Hi, we want a small two-wheeled robot for secondary schools, for lessons in programming and control. We sell it under our own brand and have it made and packed for us, about 10,000 a year. It has to run on the PICAXE-20X2, because that's what teachers' lessons are written for, and take our usual 3.5 mm three-pole download plug. It should reach at least 0.2 m/s on a desk, follow a black line on white paper, and know whether it has hit something on the left or the right. Pupils will want to add things, so leave room for at least two more plug-on modules, changed with at most one simple tool and no soldering.

It must sit in a palm: no more than 120 mm long, 110 wide and 60 high, and under 150 g ready to go. Please use cells that any shop sells, giving 4.5 V, and let pupils change them without tools. Count on 1.3 W while it's driving, and 3 hours from a set. I don't want wires that fingers can catch.

It only lives indoors, but classrooms are rough. It'll run into walls at full speed, which we put at 35 N on the middle of the front. Somebody will also lean a hand on the middle of the top, say 50 N, and shove it across the desk while it's switched off. We'd like to pay no more than £14 for each robot, boxed, without cells. How it's built and who makes what is up to you.

# The design

**What a classroom does to it**

The robot itself is light: at about 125 g it weighs 1.2 N. The hand decides the strength. I place the wheels forward and a support at the rear, 54 mm apart, with the middle of the top 17 mm behind the axle. The wheels then carry about 35 N of the hand and the robot, and the rear support 16 N. If the rubber grips with a coefficient of 0.7, shoving puts 35 × 0.7 / 2 = 12 N on each tyre. That is far more than driving ever does.

**The circuit board is the chassis**

A moulded shell with a board inside is the usual answer. It needs a large tool and extra screws, and the board is still there. At £14 I let the 1.6 mm FR4 board carry everything. It is 79.6 mm long and 66 wide, with its top 24.5 mm above the floor. Take the hand's load as one point: the 16 N at the rear then bends the board between the drives with about 600 N mm. The section there is 32.6 × 1.6 mm, so the stress is near 43 MPa, against some 300 for FR4.

**Cells between upright motors**

Three cells in series give 4.5 V. AA cells would run much longer, but three of them weigh about 34 g more than AAA and take the robot to about 159 g, over the limit. I choose AAA, in a bought covered holder with a sliding lid, which saves a set of tools.

The motors are 130-size and stand upright in notches in the board's sides, 51.2 mm apart. Laid lengthwise, each motor with its shaft, 36.7 mm long, would take more of the board's edge than the 28.6 mm notch does. Upright, the motor's top is at 48.2 mm, which the height limit allows. The holder, 35.6 mm wide, fits between the motors with 0.2 mm on each side.

**One worm instead of a gear train**

The motor turns at 4,200 rpm unloaded. With 28.6 mm tyres, 24 : 1 gives 175 rpm and 0.26 m/s. Spur gears would need two stages and another shaft on each side. A single-start worm and a 24-tooth gear of module 0.5 do it in two pieces, at 8.5 mm centres.

I take the worm's efficiency as 0.4. The motor's 0.7 mN m then becomes 0.7 × 24 × 0.4 = 6.7 mN m at the wheel. The tyres slip at about 5 mN m, so the motor can't be held at stall by a wall on a clean floor.

The price is that the worm locks, so a shove loads the teeth: 12.3 × 14.3 / 6 = 29 N. I size the 4 mm wide acetal gear for 34 N. By Lewis that is 34 / (4 × 0.5 × 0.34) = 50 MPa, against about 65. The worm is nylon, because unlike plastics wear less on each other.

**Drives that click into the board**

Each acetal housing holds motor, gear and axle, and slides sideways into its notch. Slots grip the board's edges, and small crush ribs take up the play. A tongue, 10 mm long and 1.5 thick, clicks into a window. Its 1.4 mm barb strains it by 1.5 × 1.5 × 1.4 / 10² = 3.2%, which acetal takes and ABS would not like.

Left and right housings are mirrored and need two tools. One housing turned round would put one axle 8.5 mm ahead of the motors and the other 8.5 mm behind. A key rib stops a drive short in the wrong notch.

The steel axle runs in two moulded bores. The wheel is ABS with a stretched rubber tyre. Behind, a fixed ABS skid carries only a fifth of the robot's weight, so a castor with its extra pieces isn't worth it.

**Bolts that hold and connect**

Pin headers work loose when a module is knocked. At each of six ports, a module can butt against the main board, with three M2 bolts in the seam. Their heads bridge the pads of both boards and carry plus, signal and ground. All nine port bolts take the same 1.5 mm key. Three ports face forward, and three at the rear are free.

**A bumper that tells left from right**

A whisker on each side would leave the middle blind. One ABS bar, 98.5 mm wide, covers the wheels and slides on two small switch boards 39 mm apart. The switches' own springs return it. Hit at one end, it rocks and works that switch alone.

The switch is pressed 0.3 mm at rest and closes at 0.8, so the bar trips after 0.5 mm. After 1 mm it meets the board's edge, before the switch reaches its end. With 35 N in the middle, the bar bends with 35 × 39 / 4 = 341 N mm. Its web makes it a T nearly 11 mm deep, and the stress is about 9 MPa, against about 40 for ABS.

**Seeing the line**

An infrared LED and a phototransistor look down at the paper from 6.6 mm, through holes in a low board well ahead of the axle. The board has room for a trimmer to set the threshold for the paper in use.

**No wire in reach**

Phosphor bronze leaves on the main board press on the motors' tags, so the drives need no leads. Only the holder has two, and they end in a keyed plug inside the moulded seat under it. A 1.1 A resettable fuse passes both motors stalled, 0.8 A.

**How the pieces are made**

At 10,000 a year, small moulds pay for the plastic pieces, and most of their walls have draft. The mirrored housings need a slide. The axles are headed from wire, the leaves are stamped and the tyres are pressed. Boards are routed, so inside corners have a 0.6 mm radius. Motors, switches, jack, holder, bolts and inserts are bought.

**Putting it together**

The board is soldered first. Skid, seat, plug and holder follow. Each drive is built on the bench: motor with worm, gear between the plates, axle pressed through, wheel pressed on. A thin pin, put in at the upper bearing, backs the motor's shaft while the worm is pressed on. Then it clicks in. The line follower and the bumper are bolted on last, and the cells go in. For service, a drive slides out once its tongue is levered down from below.

**Check against the brief**

- Size: met, 107.6 × 98.5 × 48.2 mm against 120 × 110 × 60.
- Mass: met by estimate, 125 g against 150.
- Controller: the PICAXE-20X2 is chosen, but its place on the board isn't shown yet.
- Plug and 4.5 V: met, with a 3.5 mm three-pole socket and three 1.5 V cells.
- Speed: met with fresh cells by calculation, 0.26 m/s unloaded and 0.21 at the motor's rated load. At that load it falls below 0.2 as the cells run down, so the real driving load has to be measured, and a faster motor ordered if 0.2 is to hold on a worn set.
- Power, 1.3 W: to be tested.
- Three hours: missed without pauses. The cells sag to about 3.6 V on average, so 1.3 W takes 0.36 A, or 1.1 Ah, more than an AAA cell gives at that current. This is what the mass limit costs. Would you accept lithium AAA cells, which are dearer and in fewer shops? At about 4.2 V they need 1.3 / 4.2 × 3 = 0.93 Ah and hold about 1.2, but a fresh set's 5.4 V must first be checked against the electronics.
- Line following: to be tested on real paper and in room light.
- Left and right bumps: met by layout; the trip force is to be tested.
- Two more modules, one tool, no soldering: met, with three free ports. Each added module brings its own connector block.
- Cells without tools: met.
- No wires in reach: met with the lid shut. With the cells out, a finger can touch the lead that runs along the holder's floor. Loose, it could be caught, so the holder's maker glues it down along its whole length.
- Wall, 35 N: the bar has ample strength; the whole path through switch boards and ports is to be tested.
- Hand, 50 N, and shove: the tooth holds by calculation with the hand in the middle. The motor's bearings, its catch and the pressed worm take the same thrust and are to be tested. So are the holder's lid and the motors' upper bosses, which stand 2.6 mm above it, where a broad palm meets them first. A 2 mm steel shaft standing 2.3 mm out of the boss could pierce the skin, so the motors are ordered with shafts that end inside the upper bearing, 0.5 mm below the boss's face. The palm meets blunt 6 mm bosses, and the motors' seats need the 50 N test. With all 50 N on the bosses, 8.5 mm behind the axle, the wheels carry 43 N and each tooth 43 × 0.7 / 2 × 14.3 / 6 = 36 N, or 53 MPa against about 65. A hand near the lid's edge over one wheel would put about 60 N on one tooth, near 90 MPa, and could strip it. That stays open: each drive needs a clutch that slips before 44 N at the tooth, where the stress reaches 65 MPa.
- £14: not costed. The board as chassis, the bought holder, the single gear stage and the fixed skid serve it, but only quotes for 10,000 a year, assembled and boxed, can settle it.

**Open points**

Not yet in the model that follows:

- Lithium cells: your answer and the check at 5.4 V hold up release.
- Slip clutches: to be designed before the gear's tool is ordered.
- PICAXE, motor driver, fuse and trimmer: to be laid out on the boards before these are ordered.

design.py (build123d, millimetres) builds the pieces and their assembly, and ends with product, the parts list, where each made piece names the folder of its shop programs. Its other words: bodies: what moves as one, the first standing still; joins: how the copies of a body hold; joints: a tree, each at 0 in the pose drawn; holds_by: the pair that keeps a setting, or hand, or load; stops: copies that meet at the end of a range; couples: gears, screws, belts and cables; followers: pushed along until they touch; rolls: how it runs on the floor; cables: drawn only; order: each copy with the way it comes from, and how far; show: about six seconds of the product at work; along: threaded on before the wire is fixed; yearly: how many are made in a year; spec: the ratings, loads, sizes and flows of such a product; drives: what moves each axis. Part 1 of 2:

FILE: design.py
"""A two-wheeled teaching robot whose main board is its chassis.

The bumper points to -x, the left side is -y, and x = 0 runs through both motor shafts.
"""
import functools
import math

from build123d import *


DRAFT = 0.6
LEFT, RIGHT = -1, 1
SIDES = (LEFT, RIGHT)
BASE = (Align.CENTER, Align.CENTER, Align.MIN)
HANG = (Align.CENTER, Align.CENTER, Align.MAX)

# Boards
PCB_T = 1.6
DECK_Z = 24.5  # top of the main board
UNDER_Z = DECK_Z - PCB_T
ROUTER_R = 0.6
BOARD_HALF, BOARD_REAR_HALF, TAIL_HALF = 33, 28.2, 8.5
BOARD_CORNER_X = -18.6
SHOULDER_X, SHOULDER_RUN = {LEFT: 26, RIGHT: 18.6}, 2.6

# Module ports: three M2 bolts stand in the seam between two boards
FRONT_X, REAR_X, TAIL_X = -24.7, 44, 55
PORT_Y, PORT_PITCH, SEAM = 19.5, 5, 0.05
PORT_PINS = (-PORT_PITCH, 0, PORT_PITCH)
PORTS = [(FRONT_X, -PORT_Y), (FRONT_X, 0), (FRONT_X, PORT_Y), (REAR_X, -PORT_Y), (TAIL_X, 0), (REAR_X, PORT_Y)]
BOLT_D, BOLT_HOLE, BOLT_HEAD_D, BOLT_HEAD_H, BOLT_KEY = 2, 2.2, 3.8, 2, 1.5
PORT_BOLT_L, LINE_BOLT_L = 5, 20  # lengths
NUT_AF, NUT_H = 4, 1.6
INSERT_D = 3  # a heat-set M2 insert, as long as the block is high
PEG_X, PEG_D, PEG_HOLE, PEG_H = 3, 1.3, 1.5, 1.5
PEG_CORNERS = 1.6  # the pegs in the main board are hexagonal, and their corners crush in its holes
BLOCK_PLAN = [(4.2, 5.7), (1.2, 8.2)]  # one quarter of the outline
BLOCK_H, BLOCK_ROOF, POST_CORE = 4, 1.3, (5, 3)
BLANK_L, BLANK_HALF, BLANK_NOSE_HALF, BLANK_SHOULDER = 6.4, 9.7, 7.2, 2.5
BREAK_HALF, BREAK_DEPTH, BITE_D, BITE_PITCH = 2.2, 0.6, 0.6, 1.1  # where a module is broken out of its panel, along a row of small holes

# Tapping screws, 2.2 x 8
SCREW_D, SCREW_L, SCREW_HEAD_D, SCREW_HEAD_H = 2.2, 8, 4.2, 1.8
SCREW_HOLE, PILOT_D, PILOT_DEPTH, BOSS_D = 2.4, 1.75, 7, 4.6

# Motor, 130 size; its own z = 0 is the underside of the end cap
MOTOR_Y, MOTOR_Z = 25.6, DECK_Z - 3
CAN_R, CAN_FLAT, CAN_WALL, CAP_H, MOTOR_H = 10.1, 7.6, 0.6, 5, 25
MOTOR_BOSS_D, TOP_BOSS_H, CAP_BOSS_H, BUSH_D = 6.15, 1.7, 1.8, 4.8
CAN_SHOULDER_R, CAP_HEEL_R = 1.6, 2
SHAFT_D, SHAFT_UP, SHAFT_DOWN = 2, 26.2, 10  # the upper end stays inside its bearing, away from a leaning palm
LANCE_X, LANCE_W, LANCE_Z, LANCE_H = 3.6, 2.3, 10.8, 7.4
CRIMP_W, CRIMP_H, CAN_HOLE_D, CAN_HOLE_Z = 3.2, 1.4, 2.6, 22
TAG_X, TAG_W, TAG_T, TAG_Z, TAG_OUT, TAG_IN = 4.3, 2, 0.3, 4.3, 4, 3
ARMATURE_R, ARMATURE_Z, ARMATURE_H, AIR_GAP = 6.4, 10, 10, 0.4

# Worm drive, 24 : 1: a nylon worm, and an acetal gear whose teeth bear the 34 N of a robot pushed along by hand
MODULE, TEETH, PRESSURE, BACKLASH = 0.5, 24, 20, 0.08
WORM_PITCH_D, WORM_L, WORM_BORE, VENT_D = 5, 8, 1.98, 1
LEAD = math.pi * MODULE
GEAR_W, GEAR_WEB, GEAR_RIM_R, GEAR_HUB_D, END_FLOAT = 4, 1.6, 4, 4.8, 0.15
GATE_POCKET_W, GATE_POCKET_DEPTH = 2, 0.6  # keeps the gate's stub below the hub's thrust face
AXLE_X = -(WORM_PITCH_D + MODULE * TEETH) / 2
AXLE_D, AXLE_SEAT_D, AXLE_HEAD_D, AXLE_L, AXLE_Y, AXLE_POINT = 2, 2.4, 3.4, 18, 20, 0.3
AXLE_PLAY, KNURL_GRIP = 0.2, 0.03  # on diameter: in the housing, and in gear and wheel before the knurls are raised

# Wheel; its own z = 0 is the middle of the tread
WHEEL_Y, TYRE_R, TYRE_W, TYRE_SHOULDER, TYRE_STRETCH = 36.6, 14.3, 5, 1.5, 0.35
RIM_R, RIM_WALL, RIM_W, BEAD_H, BEAD_W = 11.7, 1.5, 5.4, 0.4, 1.6
SPOKES, SPOKE_W, SPOKE_R, SPOKE_BACK, SPOKE_STEP = 5, 3.6, 9.4, 0.8, 0.8
HUB_R, DISH_R, DISH_DEPTH, NAVE_D, NAVE_HOLE, STUB_D = 4.8, 3, 1.8, 3.8, 1.7, 4.4
SPOKE_ANGLE = {LEFT: 92, RIGHT: -96}
AXLE_Z = TYRE_R

# Motor housing; its own origin is the motor's seat, and its +y points outward
CHEEK_R, CHEEK_WALL, CHEEK_H, FLOOR_T = 10.3, 1.8, 14.3, 1.6
FACE_OUT, FACE_IN, MOUTH_HALF = 7.8, -5.4, 7.4
LOOP_X, LOOP_CROWN, LOOP_WALL, LOOP_H, LOOP_DROP = 15.7, 1, 1.7, 9, 1
LIP_X, LIP_STEP = 10, 0.4  # under the board the rear loop's face steps back
SLOT_X, SLOT_PLAY, SLOT_LEAD, EDGE_X = 14.2, 0.2, 0.4, 14.3  # the slots' floors, and the board's edges in them
RIB_W, RIB_LAND, CRUSH, SLOT_RIB_X, CHEEK_RIB_ANGLE, CHEEK_RIB_H = 0.8, 0.1, 0.04, 14.8, 22, 11.5  # crush ribs
PLATE_FRONT, PLATE_REAR, PLATE_DROP, ARCH_W, ARCH_BELOW = -15.2, 4.4, 13, 5.8, 3.1
BACK_T, BACK_H, BACK_X = 1.5, 3.8, (3.5, 6.6)  # wall behind the motor
CLAW_W, CLAW_T, CLAW_H, CLAW_BARB, CLAW_BARB_W, CLAW_PLAY = 5, 1.1, 6.3, 0.7, 2.8, 0.25  # takes a cap of up to 5.2
LATCH_X, LATCH_W, LATCH_T, LATCH_L, LATCH_HEAD = -11.2, 4.8, 1.5, 10, 2.8
LATCH_BARB, LATCH_HOOK, LATCH_GAP, LATCH_PLAY = 1.4, 0.25, 0.1, 0.15  # the barb's face is undercut by 10 degrees
KEY_X, KEY_L, KEY_GAP = (11, 12.5), 2.6, 0.4  # a rib that stops a drive short in the wrong notch; it passes clear under the seat's wall
BRIDGE_W, BRIDGE_T, GEAR_WINDOW = 3.2, 1.1, (-13.4, -4.4)
NOTCH_HALF, NOTCH_Y = 9.3, MOTOR_Y - FACE_OUT - BACK_T
HUB_IN, HUB_OUT = FACE_IN + LOOP_WALL + END_FLOAT, FACE_OUT - LOOP_WALL - END_FLOAT  # the ends of the gear's hub

# Motor contact
LEAF_T, LEAF_W, LEAF_R, LEAF_TIP, LEAF_SLOPE, LEAF_FLARE = 0.3, 2.5, 0.9, 2, 10, 55
LEAF_Y, NOSE_Y, LEG_H, TOE_R, HEEL_SLOPE = 12.8, 15, 0.3, 0.6, 15
LEAF_FREE = 7  # degrees that the arm is bent further than it sits: 0.8 mm and 1.3 N at the nose
PIN_W, PIN_L, PIN_HOLE, LEAF_PIN_HOLE = 0.7, 2.6, 1.3, 0.9

# Battery seat, and a bought covered holder for three AAA cells; the box's own z = 0 is its underside
SEAT_FRONT, SEAT_REAR, SEAT_H, SEAT_WALL, SEAT_GAP = -18.4, 36.4, 5.2, 1.3, 4
SOUNDER_AT, SOUNDER_W = (28.8, 10), 9
SEAT_RIB_T, SEAT_RIB_Y = 1.1, (7, 11.4)
SEAT_WELL = [(-15.4, 8), (-12.6, 8), (-12.6, 2), (-7.5, 2), (-7.5, 5), (7.7, 5), (7.7, -6.5), (-15.4, -6.5)]  # for leads and plug
BOX_Z = DECK_Z + SEAT_H
BOX_FRONT, BOX_REAR, BOX_HALF, BOX_H, BOX_R, BOX_NOSE_R = -20, 37, 17.8, 15.9, 2.5, 0.7
SEAT_PEGS, SEAT_PEG_D = [(SEAT_FRONT + SEAT_WALL / 2, -6), (33, BOX_HALF - SEAT_WALL / 2)], 1.1
BOX_WALL, SEAM_H, LID_X, REAR_WALL_X, REAR_WALL_H = 1.3, 7.8, -18, 34.6, 12
BOX_BOLTS, BOX_BOLT_L, SINK_D, BOX_PAD_D, BOX_PAD_H = [(-10, 4.7), (30, 0)], 12, 4.5, 5.6, 2.2  # both clear of the springs
RECESS_D, REAR_RECESS_D, RIVET_WEB = 8, 6, 1.2
WIRE_NOTCH_YS, WIRE_NOTCH_W, WIRE_NOTCH_H = (4.3, 6.8), 1.6, 4.4
WIRE_D, WIRE_WAY_Y, WIRE_XS = 1, -14.9, (-14.7, -13.4)
OUTLET_X, OUTLET_Y = (-17.4, -12.8), (2.5, 9.5)  # the notches run on into the floor, where the leads turn down
TAB_Y, TAB_W, TAB_Z, TAB_T, TAB_BARB, TAB_ROOT = 6.7, 5.2, 13.1, 0.9, 0.35, 1.2
TAB_SLOT = (TAB_Z - TAB_BARB - 0.3, TAB_Z + TAB_T + 0.05)  # the barb is free 0.3 before the tab lands
LUG_Z, LUG_T, LUG_PLAY = 13.3, 1.1, 0.15
LID_RIBS = [(-6, 0.8), (8, 0.45), (26, 0.45)]  # place, and gap over the cells
GRIP_X, GRIP_PITCH, GRIP_RIBS, GRIP_L, GRIP_W, GRIP_H = -7.4, 1.7, 5, 6, 0.8, 0.25
SADDLE_X, SADDLE_H, DIVIDER_X = (-6, 23), 5, (-7, 24)

# Cells (IEC LR03: 10.5 x 44.5 at most) and their contacts
CELL_D, CELL_L, CELL_PIP_D, CELL_PIP_H, CELL_PITCH = 10.3, 44.3, 3.7, 1.2, 11
CELL_YS = (-CELL_PITCH, 0, CELL_PITCH)
STRIP_T, STRIP_W, SOLDER_LUG_W, SOLDER_LUG_Z = 0.3, 7.6, 2, 3
RIVET_D, RIVET_HOLE, RIVET_HEAD_D, RIVET_HEAD_H = 3, 3.1, 5.1, 0.8
ROLL_D, ROLL_H, ROLL_PETALS, RIVET_BORE, RIVET_BORE_DEPTH = 4.8, 0.6, 6, 2, 0.8
SPRING_D, SPRING_TIP_D, SPRING_WIRE, SPRING_COILS, SPRING_FREE = 7.4, 3.8, 0.5, 4, 10.5
SPRING_L = REAR_WALL_X - LID_X - 2 * STRIP_T - RIVET_HEAD_H - CELL_L

# Battery socket and plug, JST PH, two poles at 2 mm; the mouth looks forward
SOCKET_X, SOCKET_PITCH, SOCKET_PIN, SOCKET_HOLE = 5.8, 2, 0.5, 0.75
SOCKET_MOUTH, SOCKET_BACK, SOCKET_WINGS, SOCKET_W, SOCKET_H = -6.25, -0.25, 1.35, 5.9, 4.8
PLUG_IN, PLUG_OUT, PLUG_W, PLUG_H, PLUG_GRIP = 4.5, 2.3, 4.8, 3.4, (5.8, 4.5)

# Bumper; its own z = 0, and that of the sleeves, is the middle of the boards
BAR_Z = DECK_Z - PCB_T / 2
BAR_FRONT, BAR_R, BAR_CORNER_Y, BAR_CORNER_R, BAR_END = -52.6, 240, 46.6, 4.5, (-33.9, 49.4)
BAR_T, BAR_UP, BAR_DOWN, BAR_DRAFT = 2, 4, 3.2, 2
WEB_X, WEB_T, WEB_CORNER_Y, WEB_END_Y = -41.9, 1.5, 42.2, 44.3
ARM_HALF, ARM_RIB, ARM_RIB_UP = 4, 1.1, 1.6
SLEEVE_FRONT, SLEEVE_REAR, SLEEVE_SCOOP, SLEEVE_HALF = -39.5, -27.5, 2.4, 9.4
SLEEVE_TOP, SLEEVE_LEDGE, SLEEVE_BOTTOM, PAD_HALF, GROOVE_W = 3.3, 2.3, -2.9, 8.4, 2
WINDOW_X, WINDOW_Y, SLEEVE_WALL, PAD_BLEND = -36.6, 6, 1.1, 0.8
GUIDE_PLAY, BUMP_TRAVEL = 0.2, 1
TRAY_HALF, TRAY_T, TRAY_REAR, SLEEVE_LIP = 8.3, 1, -30.3, 0.4
NECK_HALF, PUSHER_HALF, PUSHER_X = 3, 4.4, -37.2
GUIDE_Z = PCB_T / 2 + GUIDE_PLAY
MODULE_HALF, EAR_HALF, EAR_X = 7.6, 9.2, -39.2
EAR_RELIEF, EAR_RELIEF_Z = 0.5, (-GUIDE_Z - 0.1, GUIDE_Z + 0.1)
BUMP_SWITCH, BUMP_TAB, PLUNGER = (4, 5, 1.5), (1.4, 1.9, 0.15), (2, 1.6, 0.8)
BUMP_PRELOAD, BUMP_SPARE = 0.3, 0.3  # the plunger is pressed in at rest, and the board stops the bar before the switch does
BUMP_STOP_X = PUSHER_X + BUMP_TRAVEL
BUMP_SWITCH_X = BUMP_STOP_X + BUMP_SPARE

# Line follower
LINE_Z, LINE_NOSE, LINE_NOSE_HALF, LINE_SHOULDER, LINE_HALF, LINE_REAR = 8, -49.9, 2.5, -42.6, 10, -19.5
LINE_LED_X, LINE_SENSOR_X = -48, -45.4
OPTO, OPTO_FOOT_Y = (2, 2.5, 1.4), 2.5
LENS_D, LENS_H, LENS_HOLE = 1.9, 1.4, 2

# Skid
SKID_X, SKID_R, SKID_WALL, SKID_DRAFT, SKID_EARS = 45.4, 4, 1.5, 1, [(-2.8, -5.4), (-2.8, 5.4)]

# Parts on the main board
JACK_AT, JACK, JACK_NOSE_D, JACK_NOSE_L, JACK_BORE = (23.7, -24.7), (5.8, 11.6, 4.8), 5, 2.5, 3.6  # takes a 3.5 mm three-pole plug, 14 long
JACK_STRAPS, STRAP_W, STRAP_T, STRAP_LEG = (-3.8, 0, 3.8), 2.8, 0.25, 0.9
BUTTON_AT, BUTTON_W, BUTTON_H, STEM_D, STEM_TOP, BUTTON_TRAVEL, BUTTON_LEGS = (34.6, -22.8), 6, 3.5, 3.4, 7, 0.3, (4.5, 8.2)
SWITCH_AT, SWITCH, KNOB_W, KNOB_TOP, SWITCH_TRAVEL = (28.2, 22.2), (9, 3.6, 3.5), 1.6, 6, 2
SWITCH_LEGS = [(-2.5, -3), (0, 3), (2.5, -3)]
FOOT_W, FOOT_L, FOOT_T = 0.7, 1.2, 0.25
SERVO_AT, SERVO_PITCH, SERVO_HOLE = (34.2, 26.6), 2.54, 1
EYE_AT = (-18.4, 25)


# ---------------------------------------------------------------- sketches and features

def rect(x0, x1, y0, y1, radius=0):
    with BuildSketch() as plan:
        with Locations(((x0 + x1) / 2, (y0 + y1) / 2)):
            Rectangle(abs(x1 - x0), abs(y1 - y0))
        if radius:
            fillet(plan.vertices(), radius)
    return plan.sketch


def disc(diameter, *places):
    with BuildSketch() as plan:
        with Locations(*(places or [(0, 0)])):
            Circle(diameter / 2)
    return plan.sketch


def shape(points):
    turn = sum(a[0] * b[1] - a[1] * b[0] for a, b in zip(points, [*points[1:], points[0]]))
    with BuildSketch() as plan:
        Polygon(*(points if turn > 0 else points[::-1]), align=None)
    return plan.sketch


def both_sides(half):
    """An outline from its half at +y."""
    return [*half, *((x, -y) for x, y in reversed(half))]


def prism(sketch, start, end, taper=0, plane=Plane.XY, mode=Mode.ADD):
    """Extrudes a sketch from one level of a plane to another, narrowing by the taper."""
    base, way = plane.offset(start), plane.z_dir * math.copysign(1, end - start)
    for face in (base * sketch).faces():
        with BuildPart() as feature:
            extrude(face, abs(end - start), dir=way)
            if taper:
                draft([f for f in feature.faces() if abs(f.normal_at().dot(way)) < 0.5], Plane(base.origin, z_dir=way), taper)
        add(feature.part, mode=mode)


def turned(points, mode=Mode.ADD):
    """Revolves a section of (radius, z) points about z."""
    return revolve((Plane.XZ * shape(points)).faces(), Axis.Z, mode=mode)


def at_level(edges, z, axis=Axis.Z):
    """The edges that lie wholly at one level."""
    ends = lambda e: [axis.direction.dot(e.position_at(t)) for t in (0, 0.5, 1)]
    return [e for e in edges if all(abs(v - z) < 0.01 for v in ends(e))]


ALONG_X = Plane.YZ  # sketch in (y, z), levels along x
ALONG_Y = Plane.XZ  # sketch in (x, z), levels along -y


# ---------------------------------------------------------------- boards

def routed(points):
    """A board's outline, with the router's radius in its inside corners."""
    with BuildSketch() as plan:
        add(shape(points))
        face = plan.face()
        inside = [v for v in plan.vertices()
                  if sum(face.is_inside((v.X + 0.1 * math.cos(a), v.Y + 0.1 * math.sin(a), 0)) for a in (0.1 + k * math.pi / 8 for k in range(16))) > 9]
        if inside:
            fillet(inside, ROUTER_R)
    return plan.sketch


def port_holes(x, y, inward):
    """Bolt places in the seam, and peg holes on the side that the board lies."""
    return [(x, y + dy) for dy in PORT_PINS], [(x + inward * PEG_X, y + dy) for dy in PORT_PINS]


def latch_window(side):
    catch = MOTOR_Y + FACE_IN - LATCH_L + LATCH_HOOK + LATCH_PLAY
    return rect(LATCH_X - LATCH_W / 2 - 0.6, LATCH_X + LATCH_W / 2 + 0.6, side * (catch - LATCH_HEAD - 0.8), side * catch, ROUTER_R)


def main_outline():
    def flank(side):
        front = MOTOR_Y + FACE_IN - ROUTER_R
        rear = front - KEY_L  # only the rear shoulder has room for a drive's key
        points = [(FRONT_X + SEAM, PORT_Y + MODULE_HALF + 0.5), (BOARD_CORNER_X, BOARD_HALF),
                  (-EDGE_X - SLOT_LEAD, BOARD_HALF), (-EDGE_X, BOARD_HALF - SLOT_LEAD), (-EDGE_X, front), (-NOTCH_HALF, front), (-NOTCH_HALF, NOTCH_Y),
                  (NOTCH_HALF, NOTCH_Y), (NOTCH_HALF, rear), (EDGE_X, rear), (EDGE_X, BOARD_HALF - SLOT_LEAD), (EDGE_X + SLOT_LEAD, BOARD_HALF),
                  (SHOULDER_X[side], BOARD_HALF), (SHOULDER_X[side] + SHOULDER_RUN, BOARD_REAR_HALF),
                  (REAR_X - SEAM, BOARD_REAR_HALF), (REAR_X - SEAM, TAIL_HALF + 1), (TAIL_X - SEAM, TAIL_HALF)]
        return [(x, side * y) for x, y in points]

    with BuildSketch() as plan:
        add(routed(flank(LEFT) + flank(RIGHT)[::-1]))
        for x, y in PORTS:
            add(disc(BOLT_HOLE, *port_holes(x, y, 0)[0]), mode=Mode.SUBTRACT)
        for side in SIDES:
            add(latch_window(side), mode=Mode.SUBTRACT)
    return plan.sketch


LEAVES = [(x, side * LEAF_Y) for side in SIDES for x in (-TAG_X, TAG_X)]
LEAF_PINS = [(x + k * (LEAF_W - PIN_W) / 2, y) for x, y in LEAVES for k in SIDES]
SOCKET_PINS = [(SOCKET_X, side * SOCKET_PITCH / 2) for side in SIDES]
JACK_PINS = [(JACK_AT[0] + side * (JACK[0] + STRAP_T) / 2, JACK_AT[1] + y) for y in JACK_STRAPS for side in SIDES]
SERVO_PINS = [(SERVO_AT[0] + k * SERVO_PITCH, SERVO_AT[1]) for k in (-1, 0, 1)]
SCREW_PLACES = BOX_BOLTS + [(SKID_X + x, y) for x, y in SKID_EARS]
LENS_PLACES = [(x - FRONT_X, 0) for x in (LINE_LED_X, LINE_SENSOR_X)]


def make_main_board():
    with BuildPart() as board:
        extrude(main_outline(), PCB_T, dir=(0, 0, 1))
        pegs = [p for x, y in PORTS for p in port_holes(x, y, 1 if x < 0 else -1)[1]]
        for diameter, places in ((PEG_HOLE, pegs), (PIN_HOLE, JACK_PINS + SEAT_PEGS), (LEAF_PIN_HOLE, LEAF_PINS), (SOCKET_HOLE, SOCKET_PINS),
                                 (SERVO_HOLE, SERVO_PINS), (SCREW_HOLE, SCREW_PLACES)):
            with Locations(*places):
                Hole(diameter / 2)
    return board.part


def module_outline(half, bites):
    """A module's outline; its origin is the middle bolt of its port."""
    with BuildSketch() as plan:
        add(routed(both_sides(half)))
        add(disc(BITE_D, *bites), mode=Mode.SUBTRACT)
        add(disc(BOLT_HOLE, *port_holes(0, 0, 0)[0]), mode=Mode.SUBTRACT)
    return plan.sketch


def switch_outline():
    """Two ears stand in the sleeve's windows, and the switch lies in a notch between them."""
    pocket, step = BUMP_SWITCH[1] / 2 + 0.15, SLEEVE_FRONT + SLEEVE_WALL + BUMP_TRAVEL + 0.1
    half = [(FRONT_X - SEAM, MODULE_HALF), (WINDOW_X, MODULE_HALF), (WINDOW_X, EAR_HALF), (EAR_X, EAR_HALF), (EAR_X, WINDOW_Y + 0.3),
            (step, WINDOW_Y + 0.3), (BUMP_STOP_X, PUSHER_HALF + 0.8), (BUMP_STOP_X, pocket),
            (BUMP_SWITCH_X + BUMP_SWITCH[0] + 0.5, pocket)]
    ear_y = (EAR_HALF + WINDOW_Y + 0.3) / 2
    return module_outline([(x - FRONT_X, y) for x, y in half], [(EAR_X - FRONT_X, side * ear_y + k * BITE_PITCH / 2) for side in SIDES for k in SIDES])


def blank_outline():
    broken = BREAK_DEPTH - BLANK_L
    half = [(-SEAM, BLANK_HALF), (-BLANK_SHOULDER, BLANK_HALF), (-BLANK_L, BLANK_NOSE_HALF), (-BLANK_L, BREAK_HALF + BREAK_DEPTH), (broken, BREAK_HALF)]
    return module_outline(half, [(broken, k * BITE_PITCH) for k in (-1, 0, 1)])


def line_outline():
    return routed(both_sides([(x - FRONT_X, y) for x, y in ((LINE_REAR, LINE_HALF), (LINE_SHOULDER, LINE_HALF), (LINE_NOSE, LINE_NOSE_HALF))]))


def module_board(outline):
    with BuildPart() as board:
        extrude(outline, PCB_T, dir=(0, 0, 1))
        with Locations(*port_holes(0, 0, -1)[1]):
            Hole(PEG_HOLE / 2)
    return board.part


def make_switch_board():
    return module_board(switch_outline())


def make_port_blank():
    return module_board(blank_outline())


def make_line_board():
    with BuildPart() as board:
        extrude(line_outline(), PCB_T, dir=(0, 0, 1))
        with Locations(*port_holes(0, 0, 0)[0]):
            Hole(BOLT_HOLE / 2)
        with Locations(*LENS_PLACES):
            Hole(LENS_HOLE / 2)
    return board.part


# ---------------------------------------------------------------- connectors

def hexagon(across_flats):
    with BuildSketch() as plan:
        RegularPolygon(across_flats / 2, 6, major_radius=False)
    return plan.sketch


def connector(height, bore, core=None):
    """A block under a port's seam: three pegs hold it in the main board, three locate the module, and three bolts go in between."""
    quarter = [*BLOCK_PLAN, *((-x, y) for x, y in reversed(BLOCK_PLAN))]
    with BuildPart() as block:
        prism(shape(both_sides(quarter)), 0, -height, DRAFT)
        with Locations(*port_holes(0, 0, -1)[1]):
            Cylinder(PEG_D / 2, PEG_H, align=BASE)
        with BuildSketch(), Locations(*port_holes(0, 0, 1)[1]):
            RegularPolygon(PEG_CORNERS / 2, 6)
        extrude(amount=PEG_H)
        chamfer(at_level(block.edges(), PEG_H), 0.3)
        for y in PORT_PINS if core else ():
            prism(Pos(0, y) * core, -height, -BLOCK_ROOF, DRAFT, mode=Mode.SUBTRACT)
        with Locations(*port_holes(0, 0, 0)[0]):
            Hole(bore / 2)
    return block.part


def make_connector_block():
    """Its brass inserts bear straight on both boards, so that no plastic lies under the bolts' load."""
    return connector(BLOCK_H, INSERT_D)


def make_line_post():
    with BuildSketch() as core:
        SlotOverall(*POST_CORE)
    return connector(UNDER_Z - LINE_Z, BOLT_HOLE, core.sketch)


# ---------------------------------------------------------------- drive

def loop_plan(inset):
    """The two bowed loops of a housing and all that lies between them."""
    x, out, inn = LOOP_X - inset * 0.75, FACE_OUT - inset, FACE_IN + inset
    crown = LOOP_X + LOOP_CROWN - inset
    with BuildSketch() as plan:
        with BuildLine():
            for side in SIDES:
                ThreePointArc((side * x, out), (side * crown, (out + inn) / 2), (side * x, inn))
            Line((-x, out), (x, out))
            Line((-x, inn), (x, inn))
        make_face()
    return plan.sketch


def bridge_shaft():
    """The opening through the floor over the bridge."""
    return rect(-BRIDGE_W / 2 - 0.2, BRIDGE_W / 2 + 0.2, FACE_IN + LOOP_WALL - 0.3, FACE_OUT - LOOP_WALL + 0.3)


def claw_window():
    return rect(-CLAW_BARB_W / 2 - 0.2, CLAW_BARB_W / 2 + 0.2, -FACE_OUT - 0.05, -FACE_OUT + 1.3)


def lip_step():
    return rect(LIP_X, LOOP_X + LOOP_CROWN, FACE_OUT - LIP_STEP, FACE_OUT + 1)


def board_slots(mode):
    """The board lies on the lower lips, and a crush rib in each roof and floor takes up all its play; lips and ribs have no draft"""
    low, far = UNDER_Z - MOTOR_Z, LOOP_X + LOOP_CROWN + 1
    mid, roof, nip = low + PCB_T / 2, low + PCB_T + SLOT_PLAY, low + PCB_T - CRUSH
    roof_rib = [(SLOT_RIB_X - RIB_W / 2, roof + 0.2), (SLOT_RIB_X - RIB_LAND / 2, nip), (SLOT_RIB_X + RIB_LAND / 2, nip), (SLOT_RIB_X + RIB_W / 2, roof + 0.2)]
    floor_rib = [(SLOT_X - 0.2, mid - RIB_W / 2), (EDGE_X + CRUSH, mid - RIB_LAND / 2), (EDGE_X + CRUSH, mid + RIB_LAND / 2), (SLOT_X - 0.2, mid + RIB_W / 2)]
    for side in SIDES:
        with BuildPart(mode=Mode.PRIVATE) as slot:
            prism(rect(side * SLOT_X, side * far, low - 1, roof), -FACE_OUT, -FACE_IN, -DRAFT, ALONG_Y)
            split(bisect_by=Plane.XY.offset(low), keep=Keep.TOP)
            for rib in (roof_rib, floor_rib):
                prism(shape([(side * x, z) for x, z in rib]), -FACE_OUT, -FACE_IN, plane=ALONG_Y, mode=Mode.SUBTRACT)
            prism(slot_mouth(side), -FACE_IN, -FACE_IN - 0.7, 45, ALONG_Y)
        add(slot.part, mode=mode)


def slot_mouth(side):
    low = UNDER_Z - MOTOR_Z
    return rect(side * (SLOT_X - SLOT_LEAD), side * (LOOP_X + LOOP_CROWN + 1), low - SLOT_LEAD, low + PCB_T + SLOT_PLAY + SLOT_LEAD)


def axle_bores(mode, run_in=1):
    """The axle's head runs in the inner plate and its shank in the outer one; each bore has a lead-in on its inner side."""
    head, shank, wall = (AXLE_HEAD_D + AXLE_PLAY) / 2, (AXLE_D + AXLE_PLAY) / 2, FACE_OUT - LOOP_WALL
    with BuildPart(mode=Mode.PRIVATE) as pin:
        turned([(0, FACE_IN - run_in), (head + 0.3, FACE_IN - run_in), (head + 0.3, FACE_IN), (head, FACE_IN + 0.3), (head, 0), (shank + 0.3, 1),
                (shank + 0.3, wall), (shank, wall + 0.3), (shank, FACE_OUT + 0.5), (0, FACE_OUT + 0.5)])
    add(Location((AXLE_X, 0, AXLE_Z - MOTOR_Z), (-90, 0, 0)) * pin.part, mode=mode)


@functools.cache
def make_right_housing():
    slot_z, axle_z, bridge_z = UNDER_Z - MOTOR_Z, AXLE_Z - MOTOR_Z, BRIDGE_T - PLATE_DROP
    outer_r, back = CHEEK_R + CHEEK_WALL, -FACE_OUT - BACK_T
    with BuildSketch(Plane.XZ) as cheek:
        add(shape([(CHEEK_R, 0), (outer_r, 0), (outer_r - 0.15, CHEEK_H), (CHEEK_R + 0.15, CHEEK_H)]))
        fillet(cheek.vertices().group_by(Axis.Y)[-1], 0.5)
    with BuildSketch() as floor:
        Circle(outer_r)
        add(rect(-LOOP_X, LOOP_X, FACE_IN, FACE_OUT) + rect(-BACK_X[1], BACK_X[1], back, 0), mode=Mode.INTERSECT)
    tip, root = CAN_R - CRUSH, CHEEK_R + 0.2
    rib = shape([(tip, -RIB_LAND / 2), (root, -RIB_W / 2), (root, RIB_W / 2), (tip, RIB_LAND / 2)])
    with BuildPart() as housing:
        # loops and cheeks
        prism(loop_plan(0), 0, LOOP_H, DRAFT)
        fillet(at_level(housing.edges(), LOOP_H), 0.5)
        prism(loop_plan(LOOP_WALL - 0.1), LOOP_H, 0, DRAFT, mode=Mode.SUBTRACT)
        Cylinder(outer_r - 0.5, LOOP_H, align=BASE, mode=Mode.SUBTRACT)
        with BuildPart(mode=Mode.PRIVATE) as cheeks:
            revolve(cheek.sketch.faces(), Axis.Z)
            prism(rect(-LOOP_X, LOOP_X, FACE_IN, FACE_OUT), 0, CHEEK_H + 1, DRAFT, mode=Mode.INTERSECT)
        add(cheeks.part)
        prism(rect(-MOUTH_HALF, MOUTH_HALF, 0, FACE_OUT + 1), CHEEK_H, 0, DRAFT, mode=Mode.SUBTRACT)
        # four crush ribs stand the motor upright
        with BuildPart(mode=Mode.PRIVATE) as ribs:
            for turn in (CHEEK_RIB_ANGLE, -CHEEK_RIB_ANGLE, 180 + CHEEK_RIB_ANGLE, 180 - CHEEK_RIB_ANGLE):
                prism(Rot(0, 0, turn) * rib, 0, CHEEK_H - 1)
            turned([(0, CHEEK_RIB_H), (tip - 0.1, CHEEK_RIB_H), (root + 0.1, CHEEK_H - 1), (0, CHEEK_H - 1)], mode=Mode.SUBTRACT)
        add(ribs.part)
        # floor, and the lips under the board
        prism(loop_plan(0), 0, -LOOP_DROP)
        prism(loop_plan(LOOP_WALL) - disc(2 * outer_r), 0, -LOOP_DROP, mode=Mode.SUBTRACT)
        prism(floor.sketch, 0, -FLOOR_T)
        prism(lip_step(), slot_z, -FLOOR_T, mode=Mode.SUBTRACT)
        # two side plates carry the axle, with a leg on each side of it
        for y0, y1 in ((FACE_IN, FACE_IN + LOOP_WALL), (FACE_OUT - LOOP_WALL, FACE_OUT)):
            with BuildPart(mode=Mode.PRIVATE) as plate:
                prism(rect(PLATE_FRONT, PLATE_REAR, y0, y1), -LOOP_DROP, -PLATE_DROP, DRAFT)
                arch = [(AXLE_X - ARCH_W / 2, -PLATE_DROP), (AXLE_X - ARCH_W / 2 + 0.6, axle_z - ARCH_BELOW),
                        (AXLE_X + ARCH_W / 2 - 0.6, axle_z - ARCH_BELOW), (AXLE_X + ARCH_W / 2, -PLATE_DROP)]
                prism(shape(arch), -y0 + 1, -y1 - 1, plane=ALONG_Y, mode=Mode.SUBTRACT)
                fillet([e for e in at_level(plate.edges(), -PLATE_DROP) if abs(e.tangent_at().Y) > 0.9], 1.7)
            add(plate.part)
        # a bridge ties the plates, 0.7 under the worm; the motor's own bearings take the thrust
        prism(rect(-BRIDGE_W / 2, BRIDGE_W / 2, FACE_IN + 1, FACE_OUT - 1), bridge_z, -PLATE_DROP)
        prism(bridge_shaft(), 0, bridge_z, DRAFT, mode=Mode.SUBTRACT)
        prism(disc(MOTOR_BOSS_D + 0.15), 0, -FLOOR_T, mode=Mode.SUBTRACT)
        prism(rect(*GEAR_WINDOW, -GEAR_W / 2 - 0.7, GEAR_W / 2 + 0.7), 0, -FLOOR_T, mode=Mode.SUBTRACT)
        # walls behind the motor's flat stop on the board's notch; a claw in the crimp notch takes the upward thrust
        for side in SIDES:
            prism(rect(side * BACK_X[0], side * BACK_X[1], back, -FACE_OUT + 0.05), 0, BACK_H, DRAFT)
        y, catch = -FACE_OUT, CAP_H + CLAW_PLAY
        prism(shape([(y - CLAW_T - 0.15, 0), (y - 0.05, 0), (y - 0.1, CLAW_H), (y - CLAW_T, CLAW_H)]), -CLAW_W / 2, CLAW_W / 2, plane=ALONG_X)
        barb = [(y - 0.3, catch), (y + CLAW_BARB, catch), (y + CLAW_BARB, catch + 0.15), (y - 0.1, CLAW_H), (y - 0.3, CLAW_H)]
        prism(shape(barb), -CLAW_BARB_W / 2, CLAW_BARB_W / 2, plane=ALONG_X)
        prism(claw_window(), 0, -FLOOR_T, mode=Mode.SUBTRACT)
        # the latch lies close under the board and in line with the wheel, so that a pull hardly bends it
        upper, hook, top = slot_z - LATCH_GAP, FACE_IN - LATCH_L, slot_z + LATCH_BARB
        latch = [(FACE_IN + 1, upper), (hook, upper), (hook + LATCH_HOOK, top), (hook - 0.3, top), (hook - LATCH_HEAD, upper - 0.3),
                 (hook - LATCH_HEAD, upper - LATCH_T), (FACE_IN + 1, upper - LATCH_T)]
        with BuildPart(mode=Mode.PRIVATE) as tongue:
            prism(shape(latch), LATCH_X - LATCH_W / 2, LATCH_X + LATCH_W / 2, plane=ALONG_X)
            Cylinder(CHEEK_R + 0.3, CHEEK_H, mode=Mode.SUBTRACT)
        add(tongue.part)
        prism(rect(*KEY_X, FACE_IN - KEY_L, FACE_IN + 1), 0, slot_z + PCB_T - KEY_GAP)
        board_slots(Mode.SUBTRACT)
        axle_bores(Mode.SUBTRACT)
    return housing.part


def make_left_housing():
    with BuildPart() as housing:
        add(mirror(make_right_housing(), Plane.XZ, mode=Mode.PRIVATE))
    return housing.part


def make_worm():
    """Single start, right hand. It is pressed on until the shaft's tip meets the floor of its bore."""
    pitch_r, slope = WORM_PITCH_D / 2, math.tan(math.radians(PRESSURE))
    tip_r, root_r = pitch_r + MODULE, pitch_r - 1.25 * MODULE
    half_gap = lambda r: LEAD / 4 + BACKLASH / 2 + (r - pitch_r) * slope
    gap = [(r, s * half_gap(r)) for r, s in ((root_r, -1), (tip_r + 0.1, -1), (tip_r + 0.1, 1), (root_r, 1))]
    with BuildPart() as groove:
        with BuildLine() as path:
            Helix(LEAD, LEAD, pitch_r)
        sweep((Plane.XZ * shape(gap)).faces(), path.line, is_frenet=True)
    with BuildPart() as worm:
        Cylinder(tip_r, WORM_L, rotation=(0, 0, 45))
        for turn in range(-3, 3):
            add(Pos(0, 0, turn * LEAD) * groove.part, mode=Mode.SUBTRACT)
        bore, end, floor = WORM_BORE / 2, WORM_L / 2, MOTOR_Z - SHAFT_DOWN - AXLE_Z
        turned([(0, -end), (VENT_D / 2, -end), (VENT_D / 2, floor), (bore, floor), (bore, end - 0.4), (bore + 0.3, end), (0, end)], mode=Mode.SUBTRACT)
    return worm.part


def gear_plan():
    """Involute teeth, with a gap on +x."""
    pitch_r, angle = MODULE * TEETH / 2, math.radians(PRESSURE)
    base_r, tip_r, root_r = pitch_r * math.cos(angle), pitch_r + MODULE, pitch_r - 1.25 * MODULE
    involute = lambda a: math.tan(a) - a
    half = lambda r: (LEAD / 2 - BACKLASH) / (2 * pitch_r) + involute(angle) - involute(math.acos(min(base_r / r, 1)))
    point = lambda r, a: (r * math.cos(a), r * math.sin(a))
    step = 2 * math.pi / TEETH
    with BuildSketch() as plan:
        with BuildLine():
            for k in range(TEETH):
                mid = (k + 0.5) * step
                for s in SIDES:
                    Line(point(root_r, mid + s * half(base_r)), point(base_r, mid + s * half(base_r)))
                    ThreePointArc(*(point(r, mid + s * half(r)) for r in (base_r, pitch_r, tip_r)))
                Line(point(tip_r, mid - half(tip_r)), point(tip_r, mid + half(tip_r)))
                Line(point(root_r, mid + half(base_r)), point(root_r, mid + step - half(base_r)))
        make_face()
    return plan.sketch


def make_worm_gear():
    """Its long hub locates the axle between the side plates, and the axle's head stops on the hub's inner end."""
    hub, bore = GEAR_HUB_D / 2, (AXLE_SEAT_D - KNURL_GRIP) / 2
    with BuildPart() as gear:
        prism(gear_plan(), -GEAR_W / 2, GEAR_W / 2)
        for side in SIDES:
            prism(disc(2 * GEAR_RIM_R), side * GEAR_W / 2, side * GEAR_WEB / 2, 5, mode=Mode.SUBTRACT)
        turned([(0, HUB_IN), (hub - 0.05, HUB_IN), (hub, 0), (hub - 0.15, HUB_OUT), (0, HUB_OUT)])
        turned([(0, HUB_IN), (bore + 0.25, HUB_IN), (bore, HUB_IN + 0.3), (bore, HUB_OUT), (0, HUB_OUT)], mode=Mode.SUBTRACT)
        prism(rect(0, GEAR_HUB_D, -GATE_POCKET_W / 2, GATE_POCKET_W / 2), HUB_OUT, HUB_OUT - GATE_POCKET_DEPTH, 5, mode=Mode.SUBTRACT)
    return gear.part


def axle_section():
    """As (radius, z) from its inner end: a head, the gear's seat, and a shank that passes freely through the gear."""
    head, seat, shank = AXLE_HEAD_D / 2, AXLE_SEAT_D / 2, AXLE_D / 2
    shoulder, neck = MOTOR_Y + HUB_IN - AXLE_Y, MOTOR_Y + HUB_OUT - AXLE_Y
    return [(0, 0), (head - AXLE_POINT, 0), (head, AXLE_POINT), (head, shoulder), (seat + 0.15, shoulder), (seat, shoulder + 0.2),
            (seat, neck - 0.8), (shank, neck - 0.3), (shank, AXLE_L - AXLE_POINT), (shank - AXLE_POINT, AXLE_L), (0, AXLE_L)]


def make_axle():
    """Knurled under the gear and under the wheel."""
    with BuildPart() as axle:
        turned(axle_section())
    return axle.part


def bead(radius):
    """The ridge round the rim that keeps the tyre on, as (radius, z) points."""
    return [(radius, -BEAD_W / 2 - BEAD_H), (radius + BEAD_H, -BEAD_W / 2), (radius + BEAD_H, BEAD_W / 2), (radius, BEAD_W / 2 + BEAD_H)]


def make_wheel():
    """It is pressed on until the axle's point seats in the end of its bore, which leaves it 0.3 off the housing."""
    face, inner_r, bore, seat = RIM_W / 2, RIM_R - RIM_WALL, (AXLE_D - KNURL_GRIP) / 2, AXLE_Y + AXLE_L - WHEEL_Y
    with BuildSketch() as star:
        Circle(HUB_R)
        with PolarLocations(SPOKE_R / 2, SPOKES):
            Rectangle(SPOKE_R, SPOKE_W)
        fillet([v for v in star.vertices() if math.hypot(v.X, v.Y) < HUB_R + 0.1], 0.5)
    with BuildSketch() as feet:  # each spoke steps back before it meets the rim
        with PolarLocations(SPOKE_R - 0.3, SPOKES):
            Rectangle(2.8, SPOKE_W)
    with BuildPart() as wheel:
        prism(star.sketch, SPOKE_STEP, face)
        chamfer(at_level(wheel.edges(), face), 0.25)
        prism(feet.sketch, -SPOKE_BACK, SPOKE_STEP)
        prism(disc(2 * HUB_R), -SPOKE_BACK, SPOKE_STEP)
        turned([(inner_r + 0.1, -face), (RIM_R, -face), *bead(RIM_R), (RIM_R, face - 0.2), (RIM_R - 0.2, face),
                (inner_r + 0.25, face), (inner_r + 0.05, face - 0.2), (inner_r, SPOKE_STEP)])
        prism(disc(2 * DISH_R), face, face - DISH_DEPTH, 5, mode=Mode.SUBTRACT)
        turned([(0, -face - 0.2), (STUB_D / 2 - 0.1, -face - 0.2), (STUB_D / 2, -SPOKE_BACK), (NAVE_D / 2, 0), (NAVE_D / 2 - 0.05, face - 0.3), (NAVE_D / 2 - 0.35, face), (0, face)])
        turned([(0, -face - 0.2), (bore + 0.3, -face - 0.2), (bore, -face + 0.1), (bore, seat - AXLE_POINT + KNURL_GRIP / 2),
                (AXLE_D / 2 - AXLE_POINT, seat), (VENT_D / 2, seat), (VENT_D / 2, seat + 0.5), (NAVE_HOLE / 2, face - 0.4), (NAVE_HOLE / 2, face), (0, face)], mode=Mode.SUBTRACT)
    return wheel.part


def make_tyre():
    """Moulded undersize, and stretched over the rim."""
    seat = RIM_R - TYRE_STRETCH
    with BuildPart() as tyre:
        turned([(seat, -TYRE_W / 2), *bead(seat), (seat, TYRE_W / 2), (TYRE_R, TYRE_W / 2), (TYRE_R, -TYRE_W / 2)])
        fillet(tyre.edges().filter_by(GeomType.CIRCLE).group_by(SortBy.RADIUS)[-1], TYRE_SHOULDER)
    return tyre.part


def leaf_runs():
    """The lengths of a leaf's foot, stem and arm, and how far its heel lies behind its pins."""
    toe, bow = TOE_R + LEAF_T / 2, LEAF_R + LEAF_T / 2
    down, slope = math.radians(HEEL_SLOPE), math.radians(LEAF_SLOPE)
    foot = (LEG_H + (toe + bow) * math.cos(down) - LEAF_R - LEAF_T) / math.sin(down)
    heel = toe + (toe + bow) * math.sin(down) + foot * math.cos(down)
    arm = (NOSE_Y - LEAF_Y + heel - 2 * bow * math.sin(slope)) / math.cos(slope)
    stem = MOTOR_Z + TAG_Z + TAG_T - DECK_Z + arm * math.sin(slope) - 2 * bow * math.cos(slope)
    return foot, stem, arm, heel


def make_motor_contact():
    """A leaf that presses on a motor tag. It stands on its heel and on the shoulder between two pins, which fixes its angle;
    the heel bears on the board, so the pins' solder takes a straight pull of 2 N. Its origin is that shoulder."""
    foot, stem, arm, _ = leaf_runs()
    bow = LEAF_R + LEAF_T / 2
    with BuildPart() as contact:
        with BuildSketch(ALONG_X):
            with BuildLine():
                run = Line((0, -PIN_L), (0, LEG_H))
                for radius, angle, length in ((TOE_R + LEAF_T / 2, 90 + HEEL_SLOPE, foot), (bow, -90 - HEEL_SLOPE, stem),
                                              (bow, -90 - LEAF_SLOPE, arm), (bow, LEAF_FLARE, LEAF_TIP)):
                    bend = JernArc(run @ 1, run % 1, radius, angle)
                    run = PolarLine(bend @ 1, length, direction=bend % 1)
            trace(line_width=LEAF_T)
        extrude(amount=LEAF_W / 2, both=True)
        prism(rect(PIN_W - LEAF_W / 2, LEAF_W / 2 - PIN_W, -1, 1), 0, -PIN_L, mode=Mode.SUBTRACT)
    return contact.part


def make_skid():
    """A hollow post with a ball end; its origin is the middle of its top."""
    height, lean = UNDER_Z, math.tan(math.radians(SKID_DRAFT))

    def post(radius, mode):
        with BuildSketch(Plane.XZ) as section:
            with BuildLine():
                ball = CenterArc((0, SKID_R - height), radius, -90, 90 - SKID_DRAFT)
                top = radius + (height - SKID_R) * lean
                Polyline(ball @ 1, (top, 0), (0, 0), ball @ 0)
            make_face()
        revolve(section.sketch.faces(), Axis.Z, mode=mode)

    with BuildPart() as skid:
        post(SKID_R, Mode.ADD)
        for x, y in SKID_EARS:
            with BuildSketch(mode=Mode.PRIVATE) as ear:
                SlotCenterPoint((x * 0.7, y * 0.7), (x, y), BOSS_D)
            prism(ear.sketch, 0, -PILOT_DEPTH - 1.2, SKID_DRAFT)
        post(SKID_R - SKID_WALL, Mode.SUBTRACT)
        with Locations(*SKID_EARS):
            Cylinder(PILOT_D / 2, PILOT_DEPTH, align=HANG, mode=Mode.SUBTRACT)
    return skid.part


# ---------------------------------------------------------------- battery

def seat_plan(inset):
    return rect(SEAT_FRONT + inset, SEAT_REAR - inset, -BOX_HALF + inset, BOX_HALF - inset, 0.6 if inset else 1)

def make_battery_seat():
    """A low tray, open below, that lifts the box over the board's chips and hides its leads and plug."""
    with BuildSketch() as well:
        add(shape(SEAT_WELL))
        fillet(well.vertices(), 1)
    with BuildPart() as seat:
        prism(seat_plan(0), 0, SEAT_H, DRAFT)
        fillet(at_level(seat.edges(), SEAT_H), 0.5)
        prism(seat_plan(SEAT_WALL), 0, SEAT_H - SEAT_WALL, DRAFT, mode=Mode.SUBTRACT)
        fillet(at_level(seat.edges(), SEAT_H - SEAT_WALL), 0.4)
        for y in (0, CELL_PITCH):  # two gaps in the front wall, each with a lintel behind it
            prism(rect(SEAT_FRONT + 1, SEAT_WELL[0][0], y - SEAT_GAP, y + SEAT_GAP), SEAT_H - SEAT_WALL, SEAT_H / 2 - 0.4, DRAFT)
            prism(rect(SEAT_FRONT - 1, SEAT_FRONT + SEAT_WALL + 0.2, y - SEAT_GAP / 2, y + SEAT_GAP / 2), SEAT_H, 0, 1, mode=Mode.SUBTRACT)
        for side in SIDES:  # room for the motors' tags, and between each pair of leaves a rib that props the roof
            prism(rect(-NOTCH_HALF, NOTCH_HALF, side * (NOTCH_Y - 1), side * (BOX_HALF + 2), 1), SEAT_H, 0, 1, mode=Mode.SUBTRACT)
            prism(rect(-SEAT_RIB_T / 2, SEAT_RIB_T / 2, side * SEAT_RIB_Y[0], side * SEAT_RIB_Y[1]), SEAT_H - SEAT_WALL, 0, DRAFT)
        y = SOUNDER_AT[1]  # a mouth for the sounder
        prism(rect(SEAT_REAR - 2.5, SEAT_REAR + 1, y - SOUNDER_W / 2, y + SOUNDER_W / 2), SEAT_H, 0, 1, mode=Mode.SUBTRACT)
        # a well in which plug and leads are laid from above, bosses for the box's bolts, and two pegs
        prism(well.sketch, SEAT_H, SEAT_H - SEAT_WALL, mode=Mode.SUBTRACT)
        prism(disc(BOSS_D, *BOX_BOLTS), SEAT_H - SEAT_WALL, 0, DRAFT)
        prism(disc(SCREW_HOLE, *BOX_BOLTS), SEAT_H, 0, mode=Mode.SUBTRACT)
        prism(disc(SEAT_PEG_D, *SEAT_PEGS), 0, -PEG_H)
        chamfer(at_level(seat.edges(), -PEG_H), 0.3)
    return seat.part


def box_section(inset=0):
    """The section of box and lid together, drafted both ways from their seam."""
    half, lean = BOX_HALF - inset, SEAM_H * math.tan(math.radians(1))
    with BuildSketch() as section:
        add(shape([(half - lean, inset), (half, SEAM_H), (half - lean, BOX_H - inset),
                   (lean - half, BOX_H - inset), (-half, SEAM_H), (lean - half, inset)]))
        fillet([v for v in section.vertices() if abs(v.Y - SEAM_H) > 1], BOX_R - inset)
    return section.sketch


def tab_slots(z0, z1):
    with BuildSketch() as slots:
        for side in SIDES:
            add(rect(side * TAB_Y - TAB_W / 2 - 0.2, side * TAB_Y + TAB_W / 2 + 0.2, z0, z1))
    return slots.sketch


def cell_discs(diameter):
    return disc(diameter, *((y, SEAM_H) for y in CELL_YS))


def box_room():
    """The room for the cells, with draft on its end walls."""
    lean = lambda z: (z - SEAM_H) * math.tan(math.radians(DRAFT))
    ends = [(LID_X - lean(z), z) for z in (0, BOX_H + 1)] + [(REAR_WALL_X + lean(z), z) for z in (BOX_H + 1, 0)]
    with BuildPart() as room:
        prism(box_section(BOX_WALL), BOX_FRONT, BOX_REAR, plane=ALONG_X)
        prism(rect(-BOX_HALF - 1, BOX_HALF + 1, SEAM_H, BOX_H + 1), BOX_FRONT, BOX_REAR, plane=ALONG_X)
        prism(shape(ends), -BOX_HALF - 1, BOX_HALF + 1, plane=ALONG_Y, mode=Mode.INTERSECT)
    return room.part


def make_battery_box():
    inner = BOX_HALF - BOX_WALL
    with BuildPart() as box:
        prism(box_section(), BOX_FRONT, BOX_REAR, plane=ALONG_X)
        fillet(at_level(box.edges(), BOX_FRONT, Axis.X), BOX_NOSE_R)
        # the rear wall stands inside the lid, with two lugs that hold it down
        prism(rect(-BOX_HALF - 1, BOX_HALF + 1, SEAM_H, BOX_H + 1), REAR_WALL_X - 1, BOX_REAR, plane=ALONG_X, mode=Mode.SUBTRACT)
        prism(shape([(inner - 0.15, SEAM_H), (inner - 0.35, REAR_WALL_H), (0.35 - inner, REAR_WALL_H), (0.15 - inner, SEAM_H)]), REAR_WALL_X, BOX_REAR, plane=ALONG_X)
        post, lug, top = BOX_REAR - BOX_WALL - 0.05, BOX_REAR - 0.2, LUG_Z + LUG_T
        hook = [(REAR_WALL_X, REAR_WALL_H), (post, REAR_WALL_H), (post, LUG_Z), (lug - 0.3, LUG_Z), (lug, LUG_Z + 0.3), (lug, top), (REAR_WALL_X, top)]
        for side in SIDES:
            prism(shape(hook), side * TAB_Y - TAB_W / 2, side * TAB_Y + TAB_W / 2, plane=ALONG_Y)
        add(box_room(), mode=Mode.SUBTRACT)
        # saddles and dividers for the cells
        for x in SADDLE_X:
            prism(rect(x - 0.6, x + 0.6, -inner - 0.4, inner + 0.4), BOX_WALL - 0.2, SADDLE_H, DRAFT)
        for side in SIDES:
            prism(rect(*DIVIDER_X, side * CELL_PITCH / 2 - 0.6, side * CELL_PITCH / 2 + 0.6), BOX_WALL - 0.2, SADDLE_H, DRAFT)
        prism(Pos(0, 0.15) * cell_discs(CELL_D + 0.3), DIVIDER_X[0] - 1, DIVIDER_X[1] + 1, plane=ALONG_X, mode=Mode.SUBTRACT)
        # recessed rivets, the lid's slots and a notch for each lead
        prism(cell_discs(RECESS_D), BOX_FRONT, LID_X - RIVET_WEB, 10, ALONG_X, Mode.SUBTRACT)
        prism(cell_discs(REAR_RECESS_D), BOX_REAR, REAR_WALL_X + RIVET_WEB, 10, ALONG_X, Mode.SUBTRACT)
        for x0, x1 in ((BOX_FRONT, LID_X + 0.5), (REAR_WALL_X - 0.5, BOX_REAR)):
            prism(cell_discs(RIVET_HOLE), x0, x1, plane=ALONG_X, mode=Mode.SUBTRACT)
        prism(tab_slots(*TAB_SLOT), BOX_FRONT, LID_X + 0.5, plane=ALONG_X, mode=Mode.SUBTRACT)
        prism(tab_slots(TAB_Z, TAB_Z + TAB_T + TAB_BARB + 0.15), BOX_FRONT, LID_X - 1, plane=ALONG_X, mode=Mode.SUBTRACT)
        for y in WIRE_NOTCH_YS:
            prism(rect(y - WIRE_NOTCH_W / 2, y + WIRE_NOTCH_W / 2, -1, WIRE_NOTCH_H), BOX_FRONT, OUTLET_X[0] + 1, plane=ALONG_X, mode=Mode.SUBTRACT)
        # the minus lead's way through the saddles, the outlet in the floor, and two countersunk mounting holes
        prism(rect(WIRE_WAY_Y - WIRE_D * 0.7, WIRE_WAY_Y + WIRE_D * 0.7, BOX_WALL + 0.2, SEAM_H), *DIVIDER_X, plane=ALONG_X, mode=Mode.SUBTRACT)
        prism(rect(*OUTLET_X, *OUTLET_Y, 0.6), 0, BOX_WALL + 0.1, mode=Mode.SUBTRACT)
        prism(disc(BOX_PAD_D, *BOX_BOLTS), BOX_WALL - 0.2, BOX_PAD_H)
        with Locations(*((x, y, BOX_PAD_H) for x, y in BOX_BOLTS)):
            CounterSinkHole(BOLT_HOLE / 2, SINK_D / 2, counter_sink_angle=90)
    return box.part


def make_battery_lid():
    front, ceiling = LID_X + 0.1, BOX_H - BOX_WALL
    with BuildPart() as lid:
        prism(box_section(), front, BOX_REAR, plane=ALONG_X)
        prism(box_section(BOX_WALL), front, BOX_REAR - BOX_WALL, plane=ALONG_X, mode=Mode.SUBTRACT)
        split(bisect_by=Plane.XY.offset(SEAM_H), keep=Keep.TOP)
        # the rear rim, with windows for the box's lugs
        prism(box_section(BOX_WALL) & rect(-BOX_HALF, BOX_HALF, 0, REAR_WALL_H + 0.15), BOX_REAR - BOX_WALL, BOX_REAR, plane=ALONG_X, mode=Mode.SUBTRACT)
        prism(tab_slots(LUG_Z - LUG_PLAY, ceiling), BOX_REAR - BOX_WALL, BOX_REAR, plane=ALONG_X, mode=Mode.SUBTRACT)
        for x, gap in LID_RIBS:  # ribs that land on the cells under a heavy hand; the first leaves the grip its stroke
            prism(rect(x - 0.5, x + 0.5, -CELL_PITCH - 2, CELL_PITCH + 2), ceiling, SEAM_H + CELL_D / 2 + gap)
        # two barbs, ramped both ways, click into the front wall; a thumb on the grip bows the roof and frees them
        top, catch, tip = TAB_Z + TAB_T, LID_X - 1.05, BOX_FRONT + 0.1
        tab = [(front + TAB_ROOT, ceiling), (front, ceiling), (front, top), (catch, top), (catch - 0.3, top + TAB_BARB + 0.05),
               (tip, top - 0.05), (tip, TAB_Z), (front + TAB_ROOT - 0.2, TAB_Z)]
        for side in SIDES:
            prism(shape(tab), side * TAB_Y - TAB_W / 2, side * TAB_Y + TAB_W / 2, plane=ALONG_Y)
        with BuildSketch(Plane.XY.offset(BOX_H)):
            with Locations((GRIP_X, 0)), GridLocations(GRIP_PITCH, 0, GRIP_RIBS, 1):
                SlotOverall(GRIP_L, GRIP_W, rotation=90)
        extrude(amount=GRIP_H, taper=20)
    return lid.part


def make_cell_terminal():
    """An eye for the rivet, with a lug that a lead is soldered to; the origin is the eye."""
    with BuildPart() as terminal:
        with BuildSketch():
            RectangleRounded(STRIP_W, STRIP_W, 1)
            add(rect(-SOLDER_LUG_W / 2, SOLDER_LUG_W / 2, SOLDER_LUG_Z - SEAM_H - WIRE_D, 0, 0.5))
            Circle(RIVET_HOLE / 2, mode=Mode.SUBTRACT)
        extrude(amount=STRIP_T)
    return terminal.part


def make_cell_link():
    with BuildPart() as link:
        with BuildSketch():
            RectangleRounded(CELL_PITCH + STRIP_W, STRIP_W, 1)
            with GridLocations(CELL_PITCH, 0, 2, 1):
                Circle(RIVET_HOLE / 2, mode=Mode.SUBTRACT)
        extrude(amount=STRIP_T)
    return link.part


def cell_rivet(head):
    """Its head stands so far off the strip, which is its origin; its hollow tail is split and rolled over in the box's recess."""
    grip, shank, bore, top = STRIP_T + RIVET_WEB, RIVET_D / 2, RIVET_BORE / 2, head + RIVET_HEAD_H
    with BuildPart() as rivet:
        turned([(0, top), (RIVET_HEAD_D / 2, top), (RIVET_HEAD_D / 2, head), (shank, head), (shank, -grip), (ROLL_D / 2, -grip),
                (ROLL_D / 2, -grip - ROLL_H), (bore, -grip - ROLL_H), (bore, RIVET_BORE_DEPTH - grip), (0, RIVET_BORE_DEPTH - grip)])
        fillet(at_level(rivet.edges(), -grip - ROLL_H), 0.5)
        fillet(at_level(rivet.edges(), top), 0.2)
        for k in range(ROLL_PETALS):
            prism(Rot(0, 0, k * 360 / ROLL_PETALS) * shape([(bore + 0.1, 0), (ROLL_D / 2, -0.3), (ROLL_D / 2, 0.3)]), -grip, -grip - ROLL_H, mode=Mode.SUBTRACT)
    return rivet.part


def make_cell_rivet():
    """Its head is a cell's plus contact."""
    return cell_rivet(0)


def make_spring_rivet():
    """Its head clamps a spring's eye on to the strip."""
    return cell_rivet(SPRING_WIRE)


def make_cell_spring():
    """A flat eye that lies under the rivet's head winds out to the base, and a cone of coils rises to the cell's minus end."""
    eye, base, tip = (RIVET_HOLE + SPRING_WIRE) / 2, (SPRING_D - SPRING_WIRE) / 2, (SPRING_TIP_D - SPRING_WIRE) / 2
    low, high = SPRING_WIRE / 2, SPRING_L - SPRING_WIRE / 2
    stages = [(0.75, eye, eye, low, low), (0.75, eye, base, low, low), (SPRING_COILS, base, tip, low, high), (0.5, tip, tip, high, high)]
    points, turn = [], 0
    for turns, r0, r1, z0, z1 in stages:
        steps = round(turns * 12)
        for k in range(steps):
            r, angle = r0 + (r1 - r0) * k / steps, 2 * math.pi * (turn + k / 12)
            points.append((r * math.cos(angle), r * math.sin(angle), z0 + (z1 - z0) * k / steps))
        turn += turns
    with BuildPart() as spring:
        with BuildLine():
            wire = Spline(points)
        with BuildSketch(Plane(wire @ 0, z_dir=wire % 0)):
            Circle(SPRING_WIRE / 2)
        sweep(path=wire)
    return spring.part


def make_battery_socket():
    """JST S2B-PH-K, whose side walls grip the plug; its origin lies between its two pins, on the board."""
    mid = SOCKET_H / 2
    with BuildPart() as socket:
        prism(rect(SOCKET_MOUTH, SOCKET_WINGS, -SOCKET_W / 2, SOCKET_W / 2), 0, SOCKET_H)
        prism(rect(SOCKET_BACK, SOCKET_WINGS, 0.7 - SOCKET_W / 2, SOCKET_W / 2 - 0.7), 0, SOCKET_H, mode=Mode.SUBTRACT)
        prism(plug_section(PLUG_W - CRUSH), SOCKET_MOUTH, SOCKET_MOUTH + PLUG_IN, plane=ALONG_X, mode=Mode.SUBTRACT)
        for _, y in SOCKET_PINS:
            prism(rect(-SOCKET_PIN / 2, SOCKET_PIN / 2, y - SOCKET_PIN / 2, y + SOCKET_PIN / 2), -PIN_L, mid)
    return socket.part
